**Driverless crawler tractor, fed with electricity by cable, with a seven-furrow plough at each end**

**Who needs it**
- Large arable farms and contractors who want to plough without diesel or a driver.
- It works to and fro across a field and steps over one strip at each headland.

**Work**
- Plough at least 1 ha an hour, headlands included.
- Pull 70 kN of draught: 10 kN on each of seven shares.
- Set the furrow by hand, from 17 cm or less to 27 cm or more.
- Work up to 1,300 m of cable from the field's supply point.
- In headland turns, no more than half of the weight may rest on ground that is being scraped sideways.

**Supply and interfaces**
- 3,000 V three-phase from a field transformer, 160 kW at most.
- ISO 730 category 3 hitch at both ends. Each end lifts an implement of 2 t, plus 0.5 t of clinging soil.

**Size and mass**
- At most 22 t ready for work, ploughs and cable included.
- Mean pressure under the tracks at most 80 kPa.
- Goes by low-loader with the ploughs off: at most 3.0 m wide and 3.1 m high.

**Safety**
- Nobody on board. A stop within reach on each side, and one by radio, must take the power from every drive.
- Detect a standing person at least 4 m beyond whatever leads, in both directions.

**Surroundings and care**
- Rain, dust, wet soil and stones. One stone must not wreck a plough.
- The farm changes wearing parts in the field with hand tools.

**Making**
- Ten a year, by a steel fabricator who cuts, welds and turns.
- Its mill takes nothing over 1 m, and ten a year pay for no dies or moulds.

---

**1. Strip width, speed and pull**

Seven furrows of 410 mm at 3.5 km/h make 1.0 ha/h and leave nothing for headlands. I take 540 mm: 7 × 0.54 × 3,500 = 13,230 m²/h, or 1.32 ha/h. The price is a wide slice that each body must move further.

With rolling resistance at a tenth of 196 kN, the tracks must pull 70 + 20 = 90 kN. At 0.97 m/s that is 87 kW, or about 102 kW of supply at 85% efficiency.

**2. Carry the cable, don't drag it**

A 30 mm reeling cable, 3 × 25 mm², weighs 1.8 kg/m. Dragged from a drum at the field's edge, 1,300 m would pull 1,300 × 1.8 × 9.81 × 0.5 = 11.5 kN, or 153 N/mm² in 75 mm² of copper. That destroys it. So the tractor carries the drum and lays the cable down at rest, which costs 2.7 t.

Fourteen layers of 30 turns at a mean diameter of 1,140 mm hold 1,504 m.

**3. An upright drum inside a turning dome**

A drum lying across the hull would reach 1,400 + 1,610 = 3,010 mm. That leaves 90 mm for its cover and a slewing guide. I stand the drum upright, on the same axis as a dome that carries the boom. The cable can then leave in any direction, and the antenna on the lid tops out at 2,787 mm.

- The drum runs on two 30220 taper roller bearings, the dome on a 1,400 mm slewing ring.
- Deck and dome floor are too large to mill, so each ring is bedded in 2.5 mm of liquid shim.
- Slip rings stand in the drum's core, above the grease.
- At 160 kW the cable carries 31 A and loses 3 × 31² × 1.05 Ω = 3 kW cold, most of it on the drum when that is full. A fan blows air out between the turns, and above 70 °C at a probe the computer cuts the tracks' power.

**4. Lay the cable where the next pass can collect it**

The boom reaches about 6.85 m. At 40° to the travel it lays the cable 4.4 m to the side, on the strip to be ploughed next. On the way back the boom points nearly ahead, past the carried plough's end at about 6.2 m, and picks the cable up before anything runs over it.

Rollers in bows of 300 mm radius turn the cable at ten of its diameters. A ball-screw level-wind places the turns.

The drum holds 1 kN of pull, measured by a roller in the boom; 2 kN stops the tractor.

| Drive | Need | Rated |
|---|---|---|
| Drum, full | 2 kN × 0.765 m = 1.53 kNm | 1.6 kNm |
| Drum speed, nearly empty | 1.39 m/s at 5 km/h | 3.84 rad/s × 0.375 m = 1.44 m/s |
| Dome, boom raised | 1 kN × 7.3 m = 7.3 kNm | 8 kNm, 16 peak |

**5. Tracks that pull equally both ways**

Each sprocket has 15 kNm at a pitch radius of 322 mm: 46.5 kN a track, 93 kN in all. A 235 Nm motor on a 70:1 final drive supplies it.

When the sprocket leads, the tight run passes round the idler and loads it with 2 × 46.5 = 93 kN. The recoil spring is preloaded to 110 kN, so the idler stays put at rated pull. At peak torque, with 186 kN, it will give, and the chain may jump teeth. When the sprocket leads, the inverters must therefore stop at 55 kN a track; that limit isn't set yet.

The frames' sides are 20 mm S355 plate. A curved cowl behind each final drive takes the chain's overhung pull to the outrigger. Box beams across the hull back the outriggers.

**6. A leg for the headland**

Skidding round on the tracks alone needs about 0.7 × 196 × 2.8 / 4 = 96 kNm. Rated pull gives 46.5 × 1.8 = 84 kNm; peak torque would do it, but with the whole weight scraping the soil. So a 140 mm cylinder in the hull's middle presses a free-turning foot on the ground. At 80 bar it takes 123 kN and leaves 73 kN on the tracks, which then need 36 kNm.

Lifting the whole machine and turning it on the foot would need another drive, and would balance 20 t on a 1 m plate.

**7. Ploughs and lifts**

The front plough is mirrored, so both throw soil to the ploughed side, and the tracks stay on firm land. Beams are 140 × 140 × 16 tube at 45°. The bodies are clamped on, so the beams have no bolt holes.

- **Stones:** an M16 bolt shears at about 30 kN on one share, and the body swings back.
- **Wearing parts:** shares, mouldboards and landsides are 450 HB steel on M12 plough bolts.
- **Depth:** two hand pins at each gauge wheel set 150, 200, 250 or 300 mm.
- **Lift:** two 100/45 cylinders at 180 bar pull 113 kN each. At the lowest position, with a 236 mm lever, they raise 63 kN at the balls. The load is 24.5 kN.
- **Top link:** a load 1.14 m behind the balls pulls it with 24.5 × 1.14 / 0.685 = 41 kN while it lies level. At full lift it stands at 49° and its lever about the balls shrinks to 0.40 m, so it needs 70 kN. An 80/40 cylinder would pull 68 kN, 2 kN short; the 90/40 cylinder pulls π/4 × (90² − 40²) × 18 N/mm² = 92 kN. Its barrel is 104 mm thick, so the lugs stand 108 mm apart.

**8. Seeing and stopping without a driver**

Two safety radars in each hood's end look over the carried plough's beam from 1,215 mm. The beam's top is then at 1,135 mm. If the leading plough is lifted higher, the tracks may not run. Each plough must also carry radars at its outer end, clear of tower and land wheel. Still to be worked out are their place, their guard against soil and stones, and a cable that follows the lift and unplugs when the plough comes off. Tests must show that they don't trip on boom and cable, and whether they find a person lying down too.

Two buttons, a radio stop and the radars feed a two-channel controller. It removes torque from every drive, closes the brakes and centres the valves.

**Making**
- Hull, deck, frames and lugs: laser-cut S355, 10 to 30 mm, welded; pin holes that must line up are bored after welding, with a portable line borer where the weldment is too large for the mill.
- Hoods and skirts: 3 mm sheet, folded.
- Plough frames and outriggers: sawn box tube.
- Drum shaft, pins and bearing housing: turned. Gears: hobbed.
- Dome lid: spun, since that needs only a former.
- Shares and mouldboards: cut wear plate; the mouldboards are rolled, the shares' edges ground.

**Bought**
- Track chains, rollers, idlers, final drives and motors.
- Slewing ring, gear motors, slip ring, cable and its rollers.
- Transformer, cabinets, power pack and cylinders.

**Cables and hoses**
- Power goes from the slip ring down a fixed standpipe to switchgear, transformer and drive cabinet.
- The dome's leads hang up the axis and twist half a turn each way.
- Hoses leave through lined windows in the end walls, with slack for the lift.

**Assembly**
1. Weld the hull; fit the leg before the deck closes it in.
2. Fit lifts, top links and track units; close the chains.
3. Set in the power units.
4. Build up the deck with bearing, gear motors and slewing ring, and bolt it on.
5. Fit dome, drum and slip ring; wind the cable; fit the boom.
6. Fit lid, hoods and skirts; hitch the ploughs.

**Service**
- Hatches reach the cabinets' covers and the pump, and one block greases leg, drum bearings and slewing ring.
- A whole cabinet or gear motor comes out only with the deck lifted. I accept that for a closed, stiff hull.

**Check against the brief**

The model below has no radars on the ploughs. They must be in it before it is released for building.

| Target | Verdict |
|---|---|
| 1 ha/h | 1.32 while ploughing; time lost in turns to be tested |
| 70 kN draught | Torque not shown: 93 kN against 90 and 1 kN of cable pull, but rolling resistance is a guess; a slope over 1% needs peak torque. If measured resistance is higher, an 80:1 final drive gives 106 kN at up to 4.4 km/h. Grip to be tested: with the drum empty and the working plough on its own wheels it needs 70/150 = 0.47 of the weight |
| Furrow 17 to 27 cm | Met, 15 to 30 |
| 1,300 m | Met, 1,504 m |
| 3,000 V, 160 kW | Power met at 3.5 km/h: 102 kW for the tracks + 39 for pump, drum, dome and 24 V = 141 kW. Current in a full drum not shown: 31 A against some 29 A by handbook for seven layers without a fan, and here are fourteen. The fan's effect must be worked out, or power cut while the drum is full; heat to be tested |
| Half the weight in turns | Met, 37%; the foot presses the soil with 161 kPa |
| 2 t implement and 0.5 t of soil | Met: the lift arms have 63 kN against 24.5, and the top link 92 kN against 70 at full lift |
| 22 t | 20 t by estimate; the parts' masses must be summed before release, and the tractor weighed |
| 80 kPa | Met as a mean: 196 kN / 2.8 m² = 70 kPa |
| 3.0 × 3.1 m | Met, 2.55 × 2.79 m, with the boom swung in line |
| Stops | Two buttons and radio; to be tested |
| Person 4 m ahead | Missed where the plough's tower and land wheel mask the view; elsewhere 4.5 m past the boom's head by radar range, to be tested |
| Hand tools | Met for shares, mouldboards and landsides, on M12 bolts. Open for the tracks: a sprocket weighs 55 kg, a chain 1,040 kg; they need a bolted master link and lifting gear |
| Category 3 hitch | Met: 965 mm between the lower balls, 685 mm mast, pins of 36.6 and 31.75 mm |
| One stone | Shear bolt lets go at about 30 kN; to be tested |
| Rain, dust and wet soil | To be tested |

The weakest spots are the 2 kN of spare pull, the heat in a full drum and the radars' view: someone lying behind the carried plough may not be seen.

design.py (build123d, millimetres) builds the pieces and their assembly, and ends with product, the parts list, where each made piece names the folder of its shop programs. Its other words: bodies: what moves as one, the first standing still; joins: how the copies of a body hold; joints: a tree, each at 0 in the pose drawn; stops: copies that meet at the end of a range; loops: pins that close a linkage; couples: gears, screws, belts and cables; rolls: how it runs on the floor; cables: drawn only; order: each copy with the way it comes from, and how far; show: about six seconds of the product at work; along: threaded on before the wire is fixed; digs: goes into the ground; yearly: how many are made in a year; spec: the ratings, loads, sizes and flows of such a product; drives: what moves each axis; tools: tool points with their payload. Part 1 of 6:

FILE: design.py
"""Cable-fed autonomous electric crawler tractor, with a seven-furrow plough at each end.

x runs along the tracks toward the rear plough, y toward the unploughed land; the dome turns about z.
"""

import math
from collections import defaultdict
from contextlib import contextmanager

from build123d import *


# ---- tracks
GAUGE, SHOE_W, AXLE_Z = 1800, 500, 410
CHAIN_PITCH, LINKS, SPROCKET_TEETH = 190, 40, 21
PITCH_R = CHAIN_PITCH / 2 / math.sin(math.tau / SPROCKET_TEETH)  # the bushes lie in every second gap
AXLE_X = (LINKS - SPROCKET_TEETH / 2) * CHAIN_PITCH / 4
CHAIN_BUSH_D, RAIL, LINK_IN, LINK_OUT = 59, 42, 45, 80  # RAIL: from a pin to the face that the rollers run on
SHOE_T, GROUSER_H, GROUSER_X, SHOE_BOLTS_X = 10, 40, 60, (-55, 15)
ROLLER_D, ROLLER_FLANGE_D, ROLLER_STEP, CARRIER_X = 155, 185, 315, 470
ROLLER_DROP = PITCH_R - RAIL - ROLLER_D / 2
BOTTOM_ROLLERS = [(k * ROLLER_STEP, AXLE_Z - ROLLER_DROP) for k in range(-3, 4)]
FRAME_IN, FRAME_T, FRAME_LOW, FRAME_TOP, FRAME_X, ROOF_T = 125, 20, 165, 500, 1025, 10
ROLLER_HALF = FRAME_IN - 0.25  # a roller slips in between the painted sides
IDLER_BLOCK, IDLER_SLOT, YOKE_X, YOKE_T, YOKE_ARM_Y, ABUTMENT_X, FRAME_WEB_T = 120, 80, 1020, 80, 107, 320, 30
COWL_R, COWL_H, OUTRIGGER_W, OUTRIGGER_H = 220, 100, 300, 160
FORK_ROOT, FORK_L, FORK_TOP, FORK_RIB_W, FORK_RIB_END = 160, 130, 560, 60, 20  # the idler's slot runs from FORK_ROOT before its axle to FORK_L behind it
SPINDLE_PCD, SPINDLE_PILOT, SPROCKET_PCD, DRIVE_BOLTS, HUB_D, SPROCKET_T = 350, 290, 420, 10, 360, 70
MOTOR_D, MOTOR_L, MOTOR_PCD, MOTOR_Y, FINAL_RATIO = 220, 300, 250, 150, 70
MOUNT_X, MOUNT_Z, MOUNT_T = 800, 410, 30  # where the track frames bolt to the hull
ROOF_Y, ROOF_R, ROOF_LOW, ADJUSTER_WINDOW = -245, 100, 250, (YOKE_X - 90, 375)
SHIELD_T, SHIELD_X, SHIELD_KNEE_Z, SHIELD_LEAN, SHIELD_H = 5, (150, 1130, 1400), 430, 15, 300  # a track's guard: its front, and its rear under and over the idler
SHIELD = Pos(0, ROOF_Y - SHIELD_T - 1, SHIELD_KNEE_Z) * Rot(90 - SHIELD_LEAN, 0, 0)  # its sloping face: y runs up it, z outward
SHIELD_STAYS_X, SHIELD_BOLTS, SHIELD_STAY_T = (330, 900), (140, 250), 25
MOUNT_BOLTS = [(x, z) for x in (-195, 195) for z in (-65, 65)]

# ---- hull
TUB_IN, TUB_T, TUB_X, WALL_T, WALL_TOP = 600, 20, 1835, 25, 1290
TUB_OUT, WALL_X = TUB_IN + TUB_T, TUB_X + WALL_T
WALL_LOW, FLOOR_Z, FLOOR_T, BULKHEAD_T, CROSS_BEAM, WALL_RIB_W, WALL_RIB_Z = 545, 570, 15, 15, 200, 140, 1230
MOUNT_BEAM_W, MOUNT_BEAM_H = 300, 250  # between the track frames: it lines up with their outriggers and reaches below their lower bolts
GUARD_T, GUARD_Z, GUARD_BOLTS_X, GUARD_BOLTS_Y = 8, 275, 1060, (-450, -150, 150, 450)  # round the track motors and their leads
HATCHES = {"Cabinet": ((165, 1085), (940, 460), 3), "Pump": ((1480, 1060), (360, 320), 2)}  # centre, opening, screws in a row; behind skirts and hood
HATCH_LAP = 30
DECK_Z, DECK_T, RAIL_W, RAIL_T = 1400, 20, 80, 30
DECK_UNDER = DECK_Z - DECK_T
DECK_RIB, DECK_RIB_H, DECK_RIB_T = 170, 100, 20  # two each way, beside the spool's bearing
DECK_BOLTS = [(side * x, TUB_IN - RAIL_W / 2) for side in (-1, 1) for x in (620, 940, 1190)]
SKIN_T, SKIN_R = 3, 6
KNEE, BROW, NOSE, RIDGE_Y = (1250, 760, DECK_Z), (1520, 480, DECK_Z), (2380, 650, 1195), 175  # corners of a hood
KNEE_CREASE_Z, NOSE_CREASE_Z, TUCK = 1020, 905, 35  # under the crease the skin tucks in by TUCK degrees
SHOULDER = Plane(KNEE, z_dir=(Vector(BROW) - Vector(KNEE)).cross(Vector(NOSE) - Vector(KNEE)))
RIDGE = Axis((NOSE[0], RIDGE_Y, 0), (0, 0, 1)).intersect(SHOULDER)
HOOD_SLOPE = math.degrees(math.atan2(DECK_Z - RIDGE.Z, NOSE[0] - BROW[0]))
HOOD_TOP = Pos(BROW[0], 0, DECK_Z) * Rot(0, HOOD_SLOPE, 0)
HOOD_SCREWS, HOOD_SLOT = (60, 340, 590), (670, 140)  # along the hood's top; the slot's start and width
WAIST, POD_BACK, POD_FRONT, POD_IN, POD_Z, POD_FLOOR_T = (-330, 1030), (-600, 1270), -1520, 770, 880, 10  # the housings over the tracks
POD_TAB, POD_TAB_T, LOUVRE_W, LOUVRE_STEP, LOUVRES = 50, 10, 10, 18, 23  # the louvres lie in the far housing
SKIRT_ENDS = (WAIST[0] + 2, WAIST[1], DECK_Z), (KNEE[0] - 3, KNEE[1], DECK_Z)
SKIRT = Plane(SKIRT_ENDS[0], Vector(SKIRT_ENDS[1]) - Vector(SKIRT_ENDS[0]), (0, 0, 1)).location  # x runs along its top edge, y outward
SKIRT_SCREWS, SKIRT_STAY = [(100 + 350 * k, -DECK_T / 2) for k in range(5)], (1120, -340)
POD_SCREWS = [(x, POD_BACK[1] - SKIN_T - POD_TAB / 2) for x in (-680, -1050, -1420)] + [(POD_FRONT + SKIN_T + POD_TAB / 2, 830)]
STOP_AT, HORN_AT, HORN_D, HORN_L, STUD_HOLE = (-1435, 1130), (190, 0), 170, 150, 16.5  # the horn stands on the hood's top
RADAR_AT, RADAR_THREAD = (250, 1215), 30  # two in each hood's end, where they look over the beam of a plough that is carried
GREASE_BLOCK, GREASE_BOLTS, GREASE_WAYS = (-190, 800), (-50, 50), {"spool": (215, 0), "slewing ring": (835, -300)}  # on the rear wall; ways through the deck
MAST_AT, MAST_ARM, MAST_ARM_Z, MAST_TOP, MAST_D = (2075, 985), 50, 790, 1295, 26

# ---- centre leg
FOOT_Z, FOOT_D, FOOT_T, FOOT_HUB_D, FOOT_HUB_H, FOOT_RIBS = 260, 1000, 30, 220, 58, 6
RAM_D, RAM_WALL, GUIDE_D, GUIDE_BORE, GUIDE_LOW, GUIDE_TOP, PLUG_Z, PLUG_BORE = 200, 15, 230, 200.1, 400, 1140, 360, 25
SWIVEL_BORE, SWIVEL_D, SWIVEL_H, SWIVEL_R, SWIVEL_Z, FOOT_TILT = 80, 180, 50, 86, 395, 5  # spherical thrust bearing GX 80, and its sphere's radius and centre
KEEPER_Z, FOOT_KEEPER_D, FOOT_KEEPER_T = FOOT_Z + FOOT_T - 6.5, 138, 8
LEG_BORE, LEG_ROD, LEG_STROKE, LEG_FLANGE_D, LEG_PCD = 140, 100, 500, 360, 300
BREATHER_AT, BREATHER_THREAD = (91, 0), 12  # the room over the ram draws its air from inside the hull

# ---- power units: centre, and length, width, height
TRANSFORMER = ((-1190, 0), (640, 860, 760))
POWER_PACK = ((1190, 0), (640, 860, 700))
CABINET = ((0, 360), (1100, 280, 700))
COOLER = ((-1050, 1110), (600, 300, 450))
BATTERY = ((-640, -900), (260, 340, 240))
CONTROL_BOX = ((-1150, -1020), (500, 360, 200))
BOARD_TERMINALS = {"supply": -55, "horn": -38, "stop chain": -16, "contactor": 8, "left brake": 21, "right brake": 34, "valves": 47}  # x of each first pole
BOARD_ROW_Y, BOARD_CAN_X, GLAND_STEP, GLAND_Z, SIDE_WINDOW, MOTOR_HOLE_X, MOTOR_HOLE_Y, END_WINDOW_Y = -38, 25, 50, 150, (-600, 1220), -1690, 300, 190
FLOOR_WAY_D, DOME_WAY_D, LEAD_WAY_D, MAST_BORE = 110, 50, 22, 14  # holes for cables, each with a bush
SIDE_WINDOW_SIZE, END_WINDOW_SIZE, END_WINDOW_Z = (240, 140, 50), (160, 300, 60), 1000
HULL_EARTH, DOME_EARTH, GUIDE_PORT_Z = (680, -330), (-880, 200), 605
BOARD_SIZE, BOARD_HOLES, BOARD_AT, STANDOFF_H = (140, 90), (130, 80), (-150, -90), 10
COMPUTER = ((110, 0), (180, 240, 90))
SAFETY_RELAY = ((-150, 90), (110, 90, 100))
DOME_BOX = ((350, 0), (260, 130, 90))
VALVE_X, VALVE_Z, VALVE_BOLTS = 2200, 970, 80

# ---- slewing ring, spool and their drives
MODULE, PINION_TEETH, RING_TEETH, SPOOL_TEETH, BACKLASH = 6, 24, 208, 102, 0.5
PINION_W, PINION_HUB_D, PINION_HUB_H, PINION_BORE, KEY_W, KEY_TOP = 50, 90, 30, 50, 14, 28.8
SLEW_AT, REEL_AT = (MODULE * (RING_TEETH - PINION_TEETH) / 2, 0), (-MODULE * (SPOOL_TEETH + PINION_TEETH) / 2, 0)
SLEW_PINION_Z, REEL_PINION_Z, GEARMOTOR_PCD, GEARMOTOR_PILOT = 1414, 1512, 220, 140
RING_D, RACE_D, RING_H, RING_OUTER_H, RING_OUTER_PCD, RING_INNER_PCD, RING_BOLTS = 1530, 1400, 60, 48, 1480, 1330, 18
GROUT_T = 2.5  # deck and dome floor are too large to mill: each ring is bedded flat in liquid shim, and bolted tight when that has set
RING_Z = DECK_Z + GROUT_T
HOUSING_D, HOUSING_FLANGE_D, HOUSING_PCD, HOUSING_PILOT, HOUSING_TOP, HOUSING_PORT_Z = 215, 290, 255, 200, 1730, 1710
BEARING_BORE, BEARING_D, BEARING_W, LOWER_SEAT_Z, UPPER_SEAT_Z = 100, 180, 37, 1450, 1675  # taper roller bearings 30220
CUP_SEAT_D, CONE_SEAT_D, SCREW_SEAT_D = BEARING_D - 0.04, BEARING_BORE + 0.04, 39.99  # press fits: P7, p6, and K7 for a bearing 6203
SHAFT_D = BEARING_BORE - 0.03  # g6: the lower cone slides on it, and the nut sets the play
SHAFT_LOW, SHAFT_TOP, SHAFT_BORE, SHAFT_PCD, SHAFT_SEAL_D, SHAFT_SPIGOT = 1387, 1765, 66, 160, 120, 80
COVER_T, STANDPIPE_D, STANDPIPE_WALL = 10, 60.3, 3
SPOOL_Z, SPOOL_TOP, SPOOL_D, CORE_D, CORE_T, SPOOL_FLANGE_T, SPOOL_WEB_T = 1515, 2460, 1610, 720, 6, 15, 25
WEB_TOP, SLEEVE_D, SLEEVE_BORE = SHAFT_TOP + SPOOL_WEB_T, 272, 250
GEAR_T, GEAR_PCD, GEAR_EYE_D = 50, 490, 270
TETHER_D, LAYERS = 30, 14  # 30 turns a layer, 31 apart, make 1504 m
WOUND_D = CORE_D + 2 * LAYERS * TETHER_D
SLIP_RING_PCD, SLIP_RING_H, SLIP_RING_COLLAR, GRIP_AT, GRIP_PCD = 350, 480, 80, (265, 275), 90
CORE_SLOTS, CORE_SLOT_W, CORE_SLOT_ROWS, CORE_ENTRY = 12, 40, ((1570, 1730), (1850, 2060), (2140, 2350)), (240, 350)  # for air; the azimuth and length of the cable's notch
CORE_LID_D, CORE_LID_PCD, FAN_AT, FAN_BORE, FAN_PCD = 710, 685, (185, 0), 230, 252

# ---- dome
DOME_D, SHELL_T, SHELL_LOW, SHELL_TOP, DOME_FLOOR_T, DOME_EYE_D = 2100, 4, 1455, 2510, 20, 1280
DOME_FLOOR_Z, TOP_RING_T, TOP_RING_D, TOP_RING_EYE_D = RING_Z + RING_H + GROUT_T, 12, 2124, SPOOL_D + 14
DOME_FLOOR_TOP, TOP_RING_TOP = DOME_FLOOR_Z + DOME_FLOOR_T, SHELL_TOP + TOP_RING_T
# Air comes in under the lid's rim; the fan blows it into the spool's core, out between the turns and down through the floor
FLOOR_VENT_D, FLOOR_VENT_R, FLOOR_VENTS, PROBE_AT = 120, 940, range(25, 246, 20), (-660, 660)
LID_D, LID_T, LID_RIM_Z, LID_TOP, LID_SCREWS, LID_PLAY = 2220, 2, 2490, 2715, 8, 0.5
LID_CROWN_R, LID_KNUCKLE_R, LID_HOLE = 4300, 35, 17  # a dished head
LID_CROWN = math.degrees(math.asin((LID_D / 2 - LID_T - LID_KNUCKLE_R) / (LID_CROWN_R - LID_KNUCKLE_R)))  # the slope at which crown and knuckle meet
BRIDGE_L, BRIDGE_W, BRIDGE_T, BOOM_WAY = 1760, 160, 4, (950, 60)
BRIDGE_BOLTS = [(i * (BRIDGE_L / 2 - 30), j * 45) for i in (-1, 1) for j in (-1, 1)]
POST, POST_X = 30, 1020

# ---- the tether's way through the dome
# It never bends tighter than ten diameters: rollers stand in bows, and none turns it by more than 12 degrees but the last before a bare core.
# The entry bow turns it beside the spool; a fixed trumpet and the level-wind's trumpet lead it up or down 30 degrees at most;
# a bow of tall rollers turns it onto the spool.
CABLE_ROLLER_D, BOW_R, BOW_PITCH, TRUMPET_PITCH = 40, 10 * TETHER_D, 11, 10
ENTRY_X, ENTRY_Z, ENTRY_ROLLERS, FLEET_L, SIDE_ROLLERS = 1175, 2000, 5, 915, 11
ENTRY_TURN = ENTRY_ROLLERS * BOW_PITCH
ENTRY = Pos(ENTRY_X, 0, 0) * Rot(0, 0, 180)  # x runs along the tether toward the spool
FLEET = ENTRY * Pos(0, BOW_R, 0) * Rot(0, 0, ENTRY_TURN) * Pos(0, -BOW_R, 0)  # the same at the entry bow's end; y points outward
THROAT_W, CHEEK_T, TRUMPET_L, TRUMPET_H, BOW_PLATE_T, FAIRLEAD_FOOT_T = 50, 8, 135, 82, 10, 12
FAIRLEAD_BOLTS = [(x, ENTRY_Z + z) for x in (1080, 1155) for z in (-55, 55)]
WIND_RODS, WIND_SCREW, WIND_ROD_D, WIND_LEAD = ((580, 100), (830, 80)), (710, 85), 30, 10
WIND_Z, WIND_LOW, WIND_HIGH, CARRIAGE_T = 2150, DOME_FLOOR_TOP + TRUMPET_H, SHELL_TOP - TRUMPET_H, 15
BUSH_D, BUSH_L, BUSH_FLANGE_D, BUSH_FLANGE_T, BUSH_PCD = 45, 123, 74, 10, 60  # linear ball bushing LMFC30LUU
KEEPER_BOLTS, NUT_PCD, WIND_MOTOR_BOLTS = [(0, -32), (0, 32)], 51, [(x, y) for x in (-32, 32) for y in (-48, 48)]

# ---- boom, in its own upright plane: distance from the dome's axis, height, corner radius
BOOM_AZIMUTH, BOOM_T, ROOT_W, JIB_W = 40, 5, 240, 180
ROOT_TOP = [(1025, 2442), (2250, 2595, 6500), (3460, 2427)]
ROOT_BOTTOM = [(1025, 1510), (1115, 1510, 15), (1115, 1830, 400), (2050, 2150, 2500), (3460, 2158)]
JIB_TOP = [(3340, 2436), (4350, 2262, 3500), (5630, 1510)]
JIB_BOTTOM = [(3400, 2165), (3950, 2090, 2000), (5440, 1405)]
ELBOW, WRIST, ACTUATOR_REAR, ACTUATOR_FRONT = (3320, 2330), (5500, 1480), (2620, 2235), (3320, 2212)
OVER, UNDER = 1, -1  # how the tether passes a roller
ROOT_ROLLERS = {(1380, 2035): UNDER, (1470, 2050): UNDER, (2150, 2230): OVER, (2500, 2295): OVER, (3140, 2350): OVER, (3225, 2420): UNDER}
JIB_ROLLERS = {(3430, 2325): OVER, (4340, 2065): OVER, (4850, 1800): OVER, (5377, 1502): OVER, (5409, 1567): UNDER}
TIP_ROLLERS = {(120, -36): OVER, (120, 36): UNDER}  # with the jib's last pair they lead it through the wrist's axis
TENSION_ROLLER = (2150, 2230)  # its wrap stays the same as the boom moves
ROOT_COVER_X, ROOT_COVER_SIZE, ROOT_HAND_HOLE = 2930, (400, 220), (320, 150)
ROOT_COVER_BOLTS = [(x, y) for x in (-180, 180) for y in (-90, 90)]
JIB_HAND_HOLES_X = (4450, 4950)
TIP_DROOP, TIP_W, TIP_H, TIP_WALL, TIP_TAIL, TIP_L = 34.5, 120, 140, 4, 60, 1350
BOOM_PIN_D, BOSS_D, BOSS_L, DOUBLER_D, DOUBLER_T, WRIST_PIN_PCD = 30, 50, 24.5, 100, 10, 60
HEAD_BOLTS, HEAD_JAW_T, HEAD_JAW_Z = [(y, z) for y in (-45, 45) for z in (-90, 90)], 6, 5
HEAD_BOWS = {"upright": (10, 2), "sideways": (102, 4)}  # where each pair of bows begins, and the rollers in a bow
ELBOW_RANGE, WRIST_RANGE, WIPER_HOLE = 25, 25, 70
RADIO_X, RADIO_GROMMETS, RADIO_D, RADIO_H, RADIO_PLUG_Z, RADIO_LEAD_D = 2440, (-200, 320), 24, 110, 32, 10  # the radio post on the crown, and where its lead passes the top
ROLLER_PLAY = 0.5  # between welded walls
ROLLER_LENGTHS = {"Throat roller": THROAT_W, "Tip roller": TIP_W - 2 * TIP_WALL - ROLLER_PLAY, "Jib roller": JIB_W - 2 * BOOM_T - ROLLER_PLAY,
                  "Root roller": ROOT_W - 2 * BOOM_T - ROLLER_PLAY, "Tension roller": ROOT_W - 2 * BOOM_T - ROLLER_PLAY, "Side roller": SHELL_TOP - DOME_FLOOR_TOP - ROLLER_PLAY}

# ---- hitch, at the rear and let down
PIVOT, HITCH, TOWER, TOP_PIVOT = (1960, 560), (2860, 535), (2930, 1220), (2200, 1190)  # ISO 730 category 3: the mast is 685 high
LIFT_ANCHOR, LIFT_EYE = (1945, 1240), (2310, 520)
LINK_Y, LINK_T, LUG_T, LIFT_EYE_W, TOP_EYE_W = 505, 40, 20, 120, 106  # the top link's barrel turns between its lugs
LIFT_Y = LINK_Y - LINK_T / 2 - 1 - LIFT_EYE_W / 2
TOP_LUG_Y = TOP_EYE_W / 2 + 1 + LUG_T / 2
PIVOT_D, TORSION_D, ROCKER_BOSS_D, LIFT_PIN_D = 60, 127, 98, 40
ROCKER_BOSS_L = TUB_IN - 1 - LINK_Y - LINK_T / 2
ARM_IN = TOP_LUG_Y + LUG_T / 2 + 1 + ROCKER_BOSS_L  # where a lift arm's tube begins
HITCH_PIN_D, HITCH_HOLE, TOP_PIN_D, TOP_HOLE = 36.6, 37, 31.75, 32  # ISO 730 category 3
BALL_D, BALL_BORE, BALL_W, TOP_BALL_W = 64, 37.4, 45, 51  # ISO 730 category 3: 965 between the lower balls
BALL_SEAT_D, BALL_RING_W, WELD_PLAY, HITCH_BOSS_T, TOWER_Y = 90, 32, 0.2, 6, (TOP_BALL_W + 2 + LUG_T) / 2
LIFT_CYLINDER = dict(bore=100, rod=45, stroke=340, closed=565, pin=LIFT_PIN_D, eyes=(LIFT_EYE_W, LIFT_EYE_W), neck=56)
TOP_LINK = dict(bore=90, rod=40, stroke=250, closed=620, pin=TOP_HOLE, eyes=(TOP_EYE_W, TOP_BALL_W), neck=115, balls=True)
ACTUATOR = dict(bore=63, rod=35, stroke=80, closed=690, pin=BOOM_PIN_D, eyes=(ROOT_W - 2 * BOOM_T - 2, JIB_W - 2 * BOOM_T - 2), neck=42)
LINCH_D, LINCH_L, LINCH_HEAD_D, LINCH_HEAD_H, LINCH_RING_D, LINCH_WIRE, LINCH_HOLE = 11, 45, 15, 11, 51, 3, 11.5  # DIN 11023
LIFT_RANGE, FRONT_RISE = (-20, 40), 305  # the balls go from 230 to 1120 above the ground

# ---- plough, at the rear and with its hitch balls 535 high
BEAM, BEAM_WALL, BEAM_Z, BEAM_ANGLE, BEAM_L, BEAM_CORNER = 140, 16, 760, 45, 5460, (1820, -1785)
BEAM_FRONT = BEAM_CORNER[0] - BEAM_CORNER[1] - BEAM / 2 * math.sqrt(2)  # x less y along the beam's front face
FURROWS, FURROW, FIRST_FURROW_Y, UNDER_BEAM = 7, 540, -1340, 720
SOLE_Z = BEAM_Z - BEAM / 2 - UNDER_BEAM  # the shares' edges
CROSSBAR_X, SIDE_BAR_Y, LAND_ARM_Y, LAND_BRACKET_X = 3020, 505, 1550, 4950
REAR_ARM_L, FRONT_ARM_L, LAND_ARM, LAND_ARM_WALL, LAND_ARM_L = 620, 440, 120, 10, 440
WHEEL_D, WHEEL_W, RIM_D, STUB_D, STUB_COLLAR, HUB_L = 800, 240, 420, 50, 50, 170
DEPTH, DEPTH_STEP, DEPTHS = 150, 50, 4  # two pins set each wheel for a furrow 150, 200, 250 or 300 deep
WHEEL_Z = SOLE_Z + DEPTH + WHEEL_D / 2
SLIDER_W, SLIDER_L, SLIDER_H, SLIDER_WALL, SLIDER_AHEAD = 120, 200, 180, 10, 50  # its face stands SLIDER_AHEAD of the pins
ADJUSTER_BACK, ADJUSTER_FRONT, ADJUSTER_T, ADJUSTER_END_T, ADJUSTER_LAP = -170, 40, 15, 15, 10  # back and front: from the pins
ADJUSTER_LOW, ADJUSTER_TOP, ADJUSTER_GAP = WHEEL_Z - SLIDER_H / 2 - 5, BEAM_Z + BEAM / 2 + 5, SLIDER_W + 2
DEPTH_HOLE, DEPTH_PIN_D, DEPTH_GRIP, AXLE_PLATE_T, STUB_SPIGOT = 25, 24.6, ADJUSTER_GAP + 2 * ADJUSTER_T, 25, 60
CLAMP_T, CLAMP_Y, CLAMP_GAP, HOLDER_T, LEG_T = 25, 55, BEAM / 2 + 12, 12, 40
HOLDER_GAP = LEG_T + 2  # takes plate at its upper limit, and paint
CLAMP_BOLTS = [(y + side * CLAMP_GAP * math.sqrt(2), y) for y in (-CLAMP_Y, CLAMP_Y) for side in (-1, 1)]
SHEAR_BOLT, LEG_PIVOT, LEG_BACK_X, LEG_SOLE_Z = (35, 615), (130, 545), 335, SOLE_Z + 30  # the M16 shears at 30 kN on the share, and the body swings back
BOARD_R, BOARD_T, BOARD_BACKSET, SADDLE_T = 330, 10, 80, 12
SHARE_RAKE, SHARE_W, SHARE_HEEL, SHARE_BEVEL, SHARE_LAND = 28, 170, 320, 22, 2.5  # bevelled underneath, which leaves 6 degrees of clearance
SHARE_ANGLE, SHARE_LEAD = 90 - SHARE_RAKE, 10  # its point leads toward the land
BOARD_Z = SOLE_Z + (BOARD_R + SHARE_LAND) * math.cos(math.radians(SHARE_RAKE)) + SHARE_W * math.sin(math.radians(SHARE_RAKE))
BOARD_BOLTS, BRACE_BOLT, SHARE_BOLTS = [(290, 0), (260, -45), (110, -45)], (700, 0), [(-80, -40), (170, -40)]
SHIN_Y, WEB_AT, WEB_T, BRACE_T = 25, 215, 10, 12
LANDSIDE_AT, LANDSIDE_T, LANDSIDE_BOLTS = (260, SOLE_Z + 85), 12, (-140, 52)

# ---- fasteners: across flats, head height; clearance holes
HEX = {6: (10, 4), 8: (13, 5.3), 12: (18, 7.5), 16: (24, 10), 20: (30, 12.5), 24: (36, 15)}
CLEAR = {6: 6.6, 8: 9, 12: 13.5, 16: 17.5, 20: 22, 24: 26}
SUNK_D, NECK, NECK_L, NECK_HOLE = 22, 12.5, 9.5, 13  # M12 plough bolt: its head, its square neck, and the square hole for that
CIRCLIP = {30: (28.6, 1.5), 32: (30.3, 1.5), 40: (37.5, 1.75)}  # DIN 471: groove, thickness

PIN_END_PLAY = 0.35  # a weldment may come out this much wider
LINCH_AT = LINCH_HEAD_D / 2 + 0.5  # from the face that a pin comes out of to its cross hole
PIN_HEAD_H, PIN_FLATS = 10, {HITCH_PIN_D: 41, TOP_PIN_D: 36, DEPTH_PIN_D: 27}  # a pin that is drawn by hand has spanner flats on its head
PIN_STOP_W, PIN_STOP_L, PIN_STOP_PLAY = 15, 50, 0.4  # one flat lies against a welded stop, so that the pin cannot turn and wear its holes

LAY = Rot(-90, 0, 0)  # lays an upright plate flat, and turns a round piece's axis to +y
BASE = (Align.CENTER, Align.CENTER, Align.MIN)


# ================================================================ sketches and features that many pieces share

def outline(*corners, mode=Mode.ADD):
    """A polygon; a third number rounds that corner."""
    with BuildSketch() as shape:
        with BuildLine():
            FilletPolyline(*[c[:2] for c in corners], radius=[c[2] if len(c) > 2 else 0 for c in corners], close=True)
        make_face()
    add(shape.sketch, mode=mode)


def band(corners, t, side):
    """The section of a bent strip, t thick, on one side of a line."""
    with BuildSketch() as shape:
        with BuildLine():
            FilletPolyline(*[c[:2] for c in corners], radius=[c[2] for c in corners[1:-1]])
            offset(amount=t, side=side)
        make_face()
    add(shape.sketch)


def holes(d, *centres):
    with Locations(*centres):
        Circle(d / 2, mode=Mode.SUBTRACT)


def window(centre, width, height, radius):
    with Locations(centre):
        RectangleRounded(width, height, radius, mode=Mode.SUBTRACT)


def bore(d, depth, *mouths, sunk=0):
    """Holes down from each mouth along its -z; sunk is the diameter of a 90 degree countersink."""
    with Locations(*mouths):
        with Locations((0, 0, -depth)):
            Cylinder(d / 2, depth + 1, align=BASE, mode=Mode.SUBTRACT)
        if sunk:
            with Locations((0, 0, (d - sunk) / 2)):
                Cone(d / 2, sunk / 2 + 1, (sunk - d) / 2 + 1, align=BASE, mode=Mode.SUBTRACT)


def plough_bolt_holes(t, sunk, *mouths):
    """Square holes, which keep the bolts from turning; the blank has them without their countersinks."""
    with Locations(*mouths):
        Box(NECK_HOLE, NECK_HOLE, 2 * t + 2, mode=Mode.SUBTRACT)
    if sunk:
        bore(12, t, *mouths, sunk=SUNK_D)


def blind(d, depth, *mouths):
    """Blind holes that end in the drill's point."""
    bore(d, depth, *mouths)
    with Locations(*[mouth * Pos(0, 0, -depth) * Rot(180, 0, 0) for mouth in mouths]):
        Cone(d / 2, 0, 0.3 * d, align=BASE, mode=Mode.SUBTRACT)


def turned(*corners, mode=Mode.ADD):
    """Revolves (radius, z) corners about z."""
    with BuildSketch(Plane.XZ) as section:
        outline(*corners)
    revolve(section.sketch, Axis.Z, mode=mode)


def tube(outer, inner, low, high, mode=Mode.ADD):
    turned((inner / 2, low), (outer / 2, low), (outer / 2, high), (inner / 2, high), mode=mode)


def box_section(w, h, wall, start, end, bevels=(0, 0)):
    """Hollow section along x; a bevel moves the cut by tan(bevel) x z."""
    with BuildSketch(Plane.YZ.offset(start - h)) as section:
        RectangleRounded(w, h, 1.5 * wall)
        RectangleRounded(w - 2 * wall, h - 2 * wall, 0.5 * wall, mode=Mode.SUBTRACT)
    extrude(section.sketch, amount=end - start + 2 * h)
    for x, bevel, keep in zip((start, end), bevels, (Keep.TOP, Keep.BOTTOM)):
        split(bisect_by=Plane((x, 0, 0), z_dir=(1, 0, -math.tan(math.radians(bevel)))), keep=keep)


def folded(panels, t=SKIN_T, r=SKIN_R):
    """Sheet under a chain of outer faces, each anticlockwise from outside, with a bend at each shared edge."""
    panels = [[Vector(c) for c in panel] for panel in panels]
    normals = [(p[1] - p[0]).cross(p[2] - p[1]).normalized() for p in panels]
    flats, bends = list(panels), []
    for k in range(len(panels) - 1):
        corner = next(a for a in panels[k] for b in panels[k + 1] if (a - b).length < 1e-6)
        axis, angle = normals[k].cross(normals[k + 1]).normalized(), normals[k].get_angle(normals[k + 1])
        setback, spans = (r + t) * math.tan(math.radians(angle / 2)), []
        for j, inward in ((k, normals[k].cross(axis)), (k + 1, axis.cross(normals[k + 1]))):
            kept, cuts = [], []
            for a, b in zip(flats[j], flats[j][1:] + flats[j][:1]):
                da, db = (a - corner).dot(inward) - setback, (b - corner).dot(inward) - setback
                kept += [a] * (da > 0)
                if da * db < 0:
                    kept.append(a + (b - a) * (da / (da - db)))
                    cuts.append((kept[-1] - corner).dot(axis))
            flats[j] = kept
            spans.append(sorted(cuts))
        tangent = corner + normals[k].cross(axis) * setback
        a, b = (tangent + axis * s for s in (max(spans[0][0], spans[1][0]), min(spans[0][1], spans[1][1])))
        bends.append((Face(Wire.make_polygon([a, b, b - normals[k] * t, a - normals[k] * t])), Axis(tangent - normals[k] * (r + t), axis), angle))
    for flat, normal in zip(flats, normals):
        extrude(Face(Wire.make_polygon(flat)), amount=t, dir=-normal)
    for section, axis, angle in bends:
        revolve(section, axis, angle)


def left_handed(part):
    with BuildPart() as image:
        add(part)
        mirror(about=Plane.XZ, mode=Mode.REPLACE)
    return image.part


def gear_outline(teeth, tip, root, backlash, mode=Mode.ADD):
    """20 degree involute teeth, one centred on +x."""
    pitch = MODULE * teeth / 2
    base, involute = pitch * math.cos(math.radians(20)), lambda a: math.tan(a) - a
    half = lambda r: (math.pi * MODULE / 2 - backlash) / 2 / pitch + involute(math.radians(20)) - involute(math.acos(min(1, base / r)))
    radii = [max(base, root) + (tip - max(base, root)) * (k / 4) ** 1.5 for k in range(5)]
    at = lambda r, side: polar(r, math.degrees(side * half(r)))
    foot = lambda side, up=0, out=0.365: polar(root + up * MODULE, math.degrees(side * (half(base) + out * MODULE / root))) if root < base else at(root, side)
    with BuildLine() as tooth:
        for side in (-1, 1):
            if root < base:
                Spline(*[at(r, side) for r in radii])
                Spline(at(base, side), foot(side, 0.38, 0.024), foot(side, 0.17, 0.107), foot(side, 0.045, 0.222), foot(side))  # the fillet that the hob leaves
            else:
                ThreePointArc(*[at(r, side) for r in radii[::2]])
        ThreePointArc(at(tip, -1), at(tip, 0), at(tip, 1))
        ThreePointArc(foot(1), polar(root, 180 / teeth), Vector(foot(-1)).rotate(Axis.Z, 360 / teeth))
    add(Face(Wire([edge.rotate(Axis.Z, 360 * k / teeth) for k in range(teeth) for edge in tooth.edges()])), mode=mode)


def polar(r, angle):
    return r * math.cos(math.radians(angle)), r * math.sin(math.radians(angle))


def circle_of(d, count, start=0, centre=(0, 0)):
    return [(centre[0] + x, centre[1] + y) for x, y in (polar(d / 2, start + 360 * k / count) for k in range(count))]


def on_line(a, b, x):
    return x, a[1] + (b[1] - a[1]) * (x - a[0]) / (b[0] - a[0])


def slope(a, b):
    return math.degrees(math.atan2(b[1] - a[1], b[0] - a[0]))


def within(frame, points):
    """Points of a frame's plan, in the plan round it."""
    return [tuple((frame * Pos(x, y, 0)).position)[:2] for x, y in points]


def bow(count, side=1, start=0, pitch=BOW_PITCH, radius=BOW_R - (TETHER_D + CABLE_ROLLER_D) / 2):
    """The centres of rollers on which the tether turns from +x toward one side."""
    return [(start + x, side * (BOW_R + y)) for x, y in (polar(radius, (k + 0.5) * pitch - 90) for k in range(count))]


def trumpet(count, start=0, pitch=BOW_PITCH):
    """Two bows, back to back."""
    return bow(count, -1, start, pitch) + bow(count, 1, start, pitch)


def both_sides(*corners):
    """An outline that is symmetric about its x axis, from the corners of one half."""
    return [*corners, *[(c[0], -c[1], *c[2:]) for c in reversed(corners)]]


def both_ends(*corners):
    """An outline that is symmetric about its upright axis."""
    return [*corners, *[(-c[0], *c[1:]) for c in reversed(corners)]]


def feet(unit, placed=True):
    """Where the four screws of a unit's base lie."""
    (x, y), (length, width, _) = unit
    return [(x * placed + i * (length / 2 + 20), y * placed + j * (width / 2 - 30)) for i in (-1, 1) for j in (-1, 1)]


def hatch_screws(name):
    """About the middle of the opening."""
    _, (length, height), count = HATCHES[name]
    return [(length * (k / (count - 1) - 0.5), side * (height + HATCH_LAP) / 2) for k in range(count) for side in (-1, 1)]


def on_skirt(along, z, depth=0):
    """A place on the skirt's outer face, or depth behind it, with z outward."""
    return SKIRT * Pos(along, -depth, z) * LAY


def facing(point, direction):
    return Plane(point, z_dir=direction).location


def upright(point, y=0):
    """A point of a side view, as a place."""
    return Pos(point[0], y, point[1])


def across(place):
    """The place of the mirror image beyond y = 0, for a piece that is symmetric about its own XZ plane."""
    plane = Plane(place)
    return Plane(*[(v.X, -v.Y, v.Z) for v in (plane.origin, plane.x_dir, plane.z_dir)]).location


# ================================================================ standard parts

def hexagon(d, height):
    flats = HEX[d][0]
    with BuildSketch() as section:
        RegularPolygon(flats / 2, 6, major_radius=False)
    extrude(section.sketch, amount=height)


def make_bolt(d, length):  # ISO 4017
    with BuildPart() as bolt:
        hexagon(d, HEX[d][1])
        Cylinder(d / 2, length, rotation=(180, 0, 0), align=BASE)
    return bolt.part


def make_nut(d, height, collar):  # ISO 7040
    with BuildPart() as nut:
        hexagon(d, height)
        turned((0, height), (0.47 * HEX[d][0], height), (0.47 * HEX[d][0], height + collar / 2), (0.4 * HEX[d][0], height + collar), (0, height + collar))
        Cylinder(d / 2, height + collar, align=BASE, mode=Mode.SUBTRACT)
    return nut.part


def socket(flats, top, depth):
    with BuildSketch(Plane.XY.offset(top)) as section:
        RegularPolygon(flats / 2, 6, major_radius=False)
    extrude(section.sketch, amount=-depth, mode=Mode.SUBTRACT)


def make_plough_bolt(length):
    with BuildPart() as bolt:
        turned((0, 0), (SUNK_D / 2, 0), (6, 6 - SUNK_D / 2), (6, -length), (0, -length))
        with BuildSketch():
            Rectangle(NECK, NECK)
        extrude(amount=-NECK_L)
    return bolt.part


def make_linch_pin():
    r = LINCH_D / 2
    with BuildPart() as pin:
        turned((0, LINCH_HEAD_H), (LINCH_HEAD_D / 2, LINCH_HEAD_H, 3), (LINCH_HEAD_D / 2, 0), (r, 0), (r, 6 - LINCH_L), (r / 2, -LINCH_L), (0, -LINCH_L))
        bore(LINCH_WIRE + 0.3, LINCH_HEAD_D, facing((0, LINCH_HEAD_D / 2, LINCH_HEAD_H / 2), (0, 1, 0)))  # the ring's ends turn in it
    return pin.part


def make_linch_ring():
    """Sprung shut: it lies round the end of the pin that it keeps, and rests on the linch pin's side."""
    r, out = (LINCH_RING_D - LINCH_WIRE) / 2, (LINCH_HEAD_D + LINCH_WIRE) / 2
    reach = r + math.sqrt(r * r - out * out)
    lean = math.degrees(math.asin((LINCH_D + LINCH_WIRE + 0.1) / 2 / reach))
    plane = Plane(Pos(0, 0, LINCH_HEAD_H / 2) * Rot(0, -lean, 0) * Plane.YZ.location)
    with BuildPart() as ring:
        with BuildLine(plane) as path:
            Line((0.5, 0), (out, 0))
            ThreePointArc((out, 0), (0, -reach), (-out, 0))
            Line((-out, 0), (-0.5, 0))
            fillet([corner for corner in path.vertices() if abs(corner.X) > 1], 1.5 * LINCH_WIRE)
        with BuildSketch(Plane((0, 0.5, LINCH_HEAD_H / 2), z_dir=(0, 1, 0))):
            Circle(LINCH_WIRE / 2)
        sweep(path=path.wire())
    return ring.part


def make_cap_screw(d, head, height, flats, length):  # ISO 4762
    with BuildPart() as screw:
        turned((0, height), (head / 2, height), (head / 2, 0), (d / 2, 0), (d / 2, -length), (0, -length))
        socket(flats, height, height / 2)
    return screw.part


def make_set_screw():  # ISO 4026 M8 x 16
    with BuildPart() as screw:
        Cylinder(4, 16, rotation=(180, 0, 0), align=BASE)
        socket(4, 0, 4)
    return screw.part


def make_circlip(size):  # DIN 471, without its lugs
    groove, t = CIRCLIP[size]
    with BuildPart() as circlip:
        tube(groove + 9, groove, -t, 0)
    return circlip.part


def make_bush(inner, outer, length):
    with BuildPart() as bush:
        tube(outer, inner, 0, length)
    return bush.part


def make_cable_bush(hole, wall, way=None):
    """Snaps into a hole in a plate, with its collar on z = 0; way: the opening of one that closes round its cable."""
    r, inner = hole / 2 - 0.1, (way or hole - 5) / 2
    with BuildPart() as bush:
        turned((inner, 3), (r + 4, 3), (r + 4, 0), (r, 0), (r, -wall - 0.3), (r + 0.5, -wall - 0.3), (r - 1, -wall - 3), (inner, -wall - 3))
    return bush.part


def make_edging(size, wall):
    """Lines a window in the same way."""
    width, height, radius = size
    with BuildPart() as edging:
        for grown, low, high, mode in ((4, 0, 3, Mode.ADD), (-0.1, -wall - 2, 0, Mode.ADD), (0.4, -wall - 2, -wall - 0.3, Mode.ADD), (-2, -wall - 2, 3, Mode.SUBTRACT)):
            with BuildSketch(Plane.XY.offset(low)):
                RectangleRounded(width + 2 * grown, height + 2 * grown, radius + grown)
            extrude(amount=high - low, mode=mode)
    return edging.part


def make_earth_lug():  # tube lug, 16 mm2, M8
    with BuildPart() as lug:
        with Locations((3, 0, 0)):
            Box(24, 17, 3, align=BASE)
        with Locations(Pos(14, 0, 4.5) * Rot(0, 90, 0)):
            Cylinder(4.25, 20, align=BASE)
        bore(8.4, 3, Pos(0, 0, 3))
    return lug.part


def make_grease_elbow():
    """Its line leaves toward +x."""
    with BuildPart() as elbow:
        Box(12, 11, 14, align=BASE)
        Cylinder(3, 6, rotation=(180, 0, 0), align=BASE)
        with Locations(Pos(6, 0, 8) * Rot(0, 90, 0)):
            Cylinder(5, 10, align=BASE)
    return elbow.part


def make_roller_axle(length):
    """With the inner rings of its two sealed ball bearings."""
    half = length / 2
    with BuildPart() as axle:
        turned(*both_sides((0, half - 20), (4, half - 20), (4, half), (10, half), (10, half - 2), (7.5, half - 2)))
    return axle.part


def make_roller_tube(length):
    half = length / 2 - 2.1
    with BuildPart() as roller:
        tube(CABLE_ROLLER_D, 15.1, -half, half)
    return roller.part


def headed_pin(d, size, grip):
    """Its head bears on z = 0, and the groove for a circlip of that size lies just past the grip."""
    (groove, t), r, near, end = CIRCLIP[size], d / 2, -grip - PIN_END_PLAY, -grip - 9
    turned((0, 6), (r + 4, 6), (r + 5, 5), (r + 5, 0), (r, 0), (r, near), (groove / 2, near), (groove / 2, near - t - 0.1), (r, near - t - 0.1), (r, end + 2), (r - 1, end), (0, end))


def linched_pin(d, grip):
    """Its head bears on z = 0; past the grip come the cross hole for a linch pin and a tapered nose."""
    r, hole, end = d / 2, -grip - LINCH_AT, -grip - 26
    turned((0, PIN_HEAD_H), (r + 4, PIN_HEAD_H), (r + 5, PIN_HEAD_H - 1), (r + 5, 0), (r, 0), (r, end + 6), (r - 3, end), (0, end))
    bore(LINCH_HOLE, d, facing((r, 0, hole), (1, 0, 0)))
    with BuildSketch() as beyond_the_flats:
        Rectangle(2 * d, 2 * d)
        Rectangle(2 * d, PIN_FLATS[d], mode=Mode.SUBTRACT)
    extrude(beyond_the_flats.sketch, amount=PIN_HEAD_H, mode=Mode.SUBTRACT)


def make_pin_stop(length=PIN_STOP_L):
    with BuildPart() as stop:
        with BuildSketch():
            RectangleRounded(length, PIN_STOP_W, 3)
        extrude(amount=PIN_HEAD_H)
    return stop.part


# ================================================================ hull

def make_hull_side():
    with BuildPart() as side:
        with BuildSketch(Plane.XZ):
            outline(*both_ends((1090, 290, 40), (1260, 545, 100), (1830, 545, 30), (1930, 440, 60), (2110, 500, 80), (2110, 900, 40), (WALL_X + 30, WALL_TOP), (1320, DECK_UNDER)))
            holes(PIVOT_D, PIVOT, (-PIVOT[0], PIVOT[1]))
            holes(CLEAR[24], *[(end * MOUNT_X + x, MOUNT_Z + z) for end in (-1, 1) for x, z in MOUNT_BOLTS])
            window(SIDE_WINDOW, *SIDE_WINDOW_SIZE)  # cables and hoses to the housing
            holes(LEAD_WAY_D, (MAST_AT[0], MAST_ARM_Z))  # antenna lead
            for name, ((x, z), size, _) in HATCHES.items():
                window((x, z), *size, 50)
                holes(8, *[(x + dx, z + dz) for dx, dz in hatch_screws(name)])
        extrude(amount=TUB_T / 2, both=True)
    return side.part


def make_hatch_cover(name):
    length, height = HATCHES[name][1]
    with BuildPart() as cover:
        with BuildSketch(Plane.XZ):
            RectangleRounded(length + 2 * HATCH_LAP, height + 2 * HATCH_LAP, 20)
            holes(CLEAR[8], *hatch_screws(name))
        extrude(amount=SKIN_T / 2, both=True)
    return cover.part


def make_hull_floor():
    with BuildPart() as floor:
        with BuildSketch():
            Rectangle(2 * TUB_X, 2 * TUB_IN)
            holes(GUIDE_D + 0.2, (0, 0))
            holes(FLOOR_WAY_D, (MOTOR_HOLE_X, -MOTOR_HOLE_Y), (MOTOR_HOLE_X, MOTOR_HOLE_Y))  # track motor cables
            cabinets = [(x, side * y) for x, y in feet(CABINET) for side in (-1, 1)]
            holes(12, *feet(TRANSFORMER), *feet(POWER_PACK), *cabinets, *[(-GUARD_BOLTS_X, y) for y in GUARD_BOLTS_Y])
            holes(8, HULL_EARTH)
            holes(25, *[(end * x, side * 555) for end in (-1, 1) for x in (500, 1780) for side in (-1, 1)])  # drains
        extrude(amount=-FLOOR_T)
    return floor.part


def make_end_wall():
    with BuildPart() as wall:
        with BuildSketch(Plane.XZ):
            outline(*both_ends((TUB_IN, WALL_LOW), (TUB_IN, WALL_TOP)))
            for side in (-1, 1):
                window((side * END_WINDOW_Y, END_WINDOW_Z), *END_WINDOW_SIZE)  # hoses
        extrude(amount=WALL_T / 2, both=True)
        blind(12, 26, *[facing((y, 0, WALL_LOW), (0, 0, -1)) for y in GUARD_BOLTS_Y])
        blind(6, 16, *[facing((GREASE_BLOCK[0] + y, -WALL_T / 2, GREASE_BLOCK[1]), (0, -1, 0)) for y in GREASE_BOLTS])
    return wall.part


def make_motor_guard():
    """A ramp each way, since the tractor works in both directions."""
    under, r = FLOOR_Z - FLOOR_T, 2.5 * GUARD_T
    with BuildPart() as guard:
        with BuildSketch(Plane.XZ):
            band([(WALL_X + 10, WALL_LOW), (1800, WALL_LOW, r), (1800, GUARD_Z + 60, r), (1750, GUARD_Z + GUARD_T, r), (1245, GUARD_Z + GUARD_T, r), (GUARD_BOLTS_X + 50, under, r), (GUARD_BOLTS_X - 30, under)], GUARD_T, Side.LEFT)
        extrude(amount=TUB_IN - 3, both=True)
        bore(CLEAR[12], GUARD_T, *[Pos(x, y, z) for x, z in ((TUB_X + WALL_T / 2, WALL_LOW), (GUARD_BOLTS_X, under)) for y in GUARD_BOLTS_Y])
        bore(30, GUARD_T, *[Pos(1550, y, GUARD_Z + GUARD_T) for y in GUARD_BOLTS_Y])  # drains
    return guard.part


def make_grease_block():
    with BuildPart() as block:
        Box(125, 40, 25, align=BASE)
        with Locations((0, 0, 25)), GridLocations(25, 0, 3, 1):
            Cylinder(3.25, 12, align=BASE)  # nipples, DIN 71412 A
        bore(CLEAR[6], 25, *[Pos(x, 0, 25) for x in GREASE_BOLTS])
    return block.part


def make_wall_rib():
    """Takes the pull of top link and lift cylinders from the end wall to the hull's sides."""
    with BuildPart() as rib:
        Box(WALL_RIB_W, 2 * TUB_IN, 20)
    return rib.part


def make_bulkhead():
    with BuildPart() as bulkhead:
        with BuildSketch(Plane.XZ):
            outline(*both_ends((TUB_IN, FLOOR_Z), (TUB_IN, DECK_UNDER - RAIL_T), (TUB_IN - RAIL_W - 1, DECK_UNDER - RAIL_T), (TUB_IN - RAIL_W - 1, DECK_UNDER)))
            window((0, 990), 1000, 560, 100)
        extrude(amount=BULKHEAD_T / 2, both=True)
    return bulkhead.part


def make_cross_beam():
    with BuildPart() as beam:
        box_section(CROSS_BEAM, CROSS_BEAM, 10, -TUB_IN, TUB_IN)
    return beam.part


def make_mount_beam():
    with BuildPart() as beam:
        box_section(MOUNT_BEAM_W, MOUNT_BEAM_H, 10, -TUB_IN, TUB_IN)
    return beam.part


def make_deck_rail():
    with BuildPart() as rail:
        Box(2 * KNEE[0], RAIL_W, RAIL_T)
        bore(20, RAIL_T, *[Pos(x, 0, RAIL_T / 2) for x, _ in DECK_BOLTS])
    return rail.part


def hood_under(along):
    """The point of the hood's underside so far down its top, in side view."""
    point = (HOOD_TOP * Pos(along, 0, -SKIN_T)).position
    return point.X, point.Z


def make_spine():
    """Carries the hood, the top link, the valve block and the middle of the lift arms' shaft."""
    x, z = PIVOT
    with BuildPart() as spine:
        with BuildSketch(Plane.XZ):
            outline(hood_under(40), (hood_under(40)[0], WALL_TOP + 30), (TUB_X - 40, WALL_TOP), (WALL_X, WALL_TOP), (WALL_X, z + 10), (x - 45, z - 70, 50), (x + 65, z - 70, 65), (VALVE_X, VALVE_Z - 120), (VALVE_X, VALVE_Z + 120),
                    (TOP_PIVOT[0] + 55, TOP_PIVOT[1] - 45, 30), (TOP_PIVOT[0] + 55, TOP_PIVOT[1] + 45, 30), hood_under(640))
            holes(TOP_HOLE, TOP_PIVOT)
            holes(PIVOT_D, PIVOT)
        extrude(amount=LUG_T / 2, both=True)
        blind(8, 24, *[HOOD_TOP * Pos(along, 0, -SKIN_T) for along in HOOD_SCREWS])
        blind(8, 20, *[facing((VALVE_X, 0, VALVE_Z + k * VALVE_BOLTS), (1, 0, 0)) for k in (-1, 1)])
    return spine.part


def make_cylinder_lug():
    x, z = LIFT_ANCHOR
    with BuildPart() as lug:
        with BuildSketch(Plane.XZ):
            outline((WALL_X, z - 240), (x + 52, z - 40, 50), (x + 52, WALL_TOP, 45), (WALL_X, WALL_TOP))
            holes(LIFT_PIN_D, LIFT_ANCHOR)
        extrude(amount=LUG_T / 2, both=True)
    return lug.part


def make_mast_arm():
    with BuildPart() as arm:
        box_section(MAST_ARM, MAST_ARM, 4, TUB_OUT, MAST_AT[1] + 30)
        bore(MAST_BORE, 4, Pos(MAST_AT[1], 0, MAST_ARM / 2))  # the antenna's lead runs up the mast
    return arm.part


def make_mast():
    with BuildPart() as mast:
        tube(MAST_D, MAST_BORE, MAST_ARM_Z + MAST_ARM / 2, MAST_TOP)
        blind(18, 6, Pos(0, 0, MAST_ARM_Z + MAST_ARM / 2) * Rot(180, 0, 0))  # room for the barb of the cable bush
        bore(16, 24, Pos(0, 0, MAST_TOP))
    return mast.part


def make_antenna():
    with BuildPart() as antenna:
        turned((0, -18), (8, -18), (8, 0), (25, 0), (75, 14), (75, 26, 8), (40, 48, 60), (0, 48))
    return antenna.part

def make_deck():
    with BuildPart() as deck:
        with BuildSketch():
            waist, knee = (tuple(on_skirt(along, 0, SKIN_T).position)[:2] for along in (0, math.dist(*SKIRT_ENDS)))
            edge = [(BROW[0] - 3, BROW[1] - 2), knee]
            outline(*both_sides(*edge, waist, (POD_BACK[0], KNEE[1]), *[(-x, y) for x, y in reversed(edge)]))
            holes(HOUSING_PILOT, (0, 0))
            holes(GEARMOTOR_PILOT, SLEW_AT, REEL_AT)
            holes(CLEAR[20], *[(x, side * y) for x, y in DECK_BOLTS for side in (-1, 1)])
            holes(16, *circle_of(RING_OUTER_PCD, RING_BOLTS), *circle_of(HOUSING_PCD, 6, 30))
            holes(12, *circle_of(HOUSING_PCD, 6), *circle_of(GEARMOTOR_PCD, 4, 45, SLEW_AT), *circle_of(GEARMOTOR_PCD, 4, 45, REEL_AT))
            holes(LEAD_WAY_D, *GREASE_WAYS.values())
        extrude(amount=-DECK_T)
        seats = [Pos(0, 0, -DECK_Z) * on_skirt(*at, SKIN_T) for at in SKIRT_SCREWS]
        blind(8, 20, *seats, *map(across, seats))
    return deck.part


def deck_rib(reach, slot_z):
    """Slotted halfway where the other ribs cross it."""
    with BuildPart() as rib:
        with BuildSketch(Plane.XZ):
            outline(*both_ends((reach, 0), (reach, -30), (reach - 220, -DECK_RIB_H)))
            with Locations((-DECK_RIB, slot_z), (DECK_RIB, slot_z)):
                Rectangle(DECK_RIB_T + 1, DECK_RIB_H, mode=Mode.SUBTRACT)
        extrude(amount=DECK_RIB_T / 2, both=True)
    return rib.part


def make_long_deck_rib():
    return deck_rib(MOUNT_X - 20, -DECK_RIB_H)


def make_cross_deck_rib():
    return deck_rib(TUB_IN - RAIL_W - 10, 0)


def make_hood_seal():
    with BuildPart() as seal:
        Box(3.4, 2 * BROW[1] - 10, 15, align=(Align.MIN, Align.CENTER, Align.MAX))
    return seal.part


def tucked(top, outward, depth):
    """The lower edge of the skin, depth under a point of its crease."""
    return Vector(top) - outward * depth * math.tan(math.radians(TUCK)) - Vector(0, 0, depth)


def flank(a, b, crease_z, depths):
    """The upright panel under the edge from a to b on the +y side, and the panel that tucks in below it."""
    outward = (Vector(0, 0, 1).cross(Vector(b) - Vector(a))).normalized()
    low = [Vector(p[0], p[1], z) for p, z in zip((a, b), crease_z)]
    return [[Vector(a), Vector(b), low[1], low[0]], [low[0], low[1], tucked(low[1], outward, depths[1]), tucked(low[0], outward, depths[0])]]


def make_skirt():
    with BuildPart() as skirt:
        folded(flank(*SKIRT_ENDS, (KNEE_CREASE_Z, KNEE_CREASE_Z), (150, 150)))
        bore(CLEAR[8], SKIN_T, *[on_skirt(*at) for at in (*SKIRT_SCREWS, SKIRT_STAY)])
    return skirt.part


def make_skirt_stay():
    along, z = SKIRT_STAY
    near, far = (tuple(on_skirt(along + k, z, SKIN_T).position)[:2] for k in (-15, 15))
    with BuildPart() as stay:
        with BuildSketch(Plane.XZ):
            outline((near[0] - 25, TUB_OUT), (far[0] + 25, TUB_OUT), far, near)
        extrude(amount=10, both=True)
        blind(8, 20, LAY.inverse() * Pos(0, 0, -DECK_Z - z) * on_skirt(along, z, SKIN_T))
    return stay.part


def make_left_skirt():
    with BuildPart() as skirt:
        add(make_skirt())
        mirror(about=Plane.XZ, mode=Mode.REPLACE)
    return skirt.part


def make_hood():
    flip = lambda panel: [(c[0], -c[1], c[2]) for c in map(tuple, reversed(panel))]
    right = [[BROW, RIDGE, NOSE, KNEE], *flank(KNEE, NOSE, (KNEE_CREASE_Z, NOSE_CREASE_Z), (150, 30))]
    with BuildPart() as hood:
        folded([*map(flip, reversed(right)), [*flip([RIDGE, BROW]), RIDGE, BROW], *right])
        with BuildSketch(Plane(HOOD_TOP)):
            with Locations((HOOD_SLOT[0] + 200, 0)):
                RectangleRounded(400, HOOD_SLOT[1], 40)  # the top link swings up through it
            with Locations(*[(along, side * TOP_LUG_Y) for along in HOOD_SCREWS for side in (-1, 1)]):
                Circle(CLEAR[8] / 2)
            with Locations(HORN_AT):
                Circle(STUD_HOLE / 2)
        extrude(amount=-SKIN_T, mode=Mode.SUBTRACT)
    return hood.part


def make_hood_end():
    inset = SKIN_T
    with BuildPart() as end:
        with BuildSketch(Plane.XZ):
            outline((RIDGE_Y - 40, 1110), (RIDGE_Y - 40, RIDGE.Z - inset), (RIDGE_Y, RIDGE.Z - inset), (NOSE[1] - inset, NOSE[2] - inset, SKIN_R + 2), (NOSE[1] - inset, NOSE_CREASE_Z + 15), (230, NOSE_CREASE_Z + 15, 30))
            holes(RADAR_THREAD + 0.5, RADAR_AT)
        extrude(amount=SKIN_T / 2, both=True)
    return end.part


def make_radar():
    with BuildPart() as radar:
        turned((0, 28), (42, 28, 10), (42, 0), (RADAR_THREAD / 2, 0), (RADAR_THREAD / 2, -18), (0, -18))
    return radar.part


def make_radar_nut():
    with BuildPart() as nut:
        with BuildSketch():
            RegularPolygon(18, 6, major_radius=False)
            holes(RADAR_THREAD, (0, 0))
        extrude(amount=-6)
    return nut.part
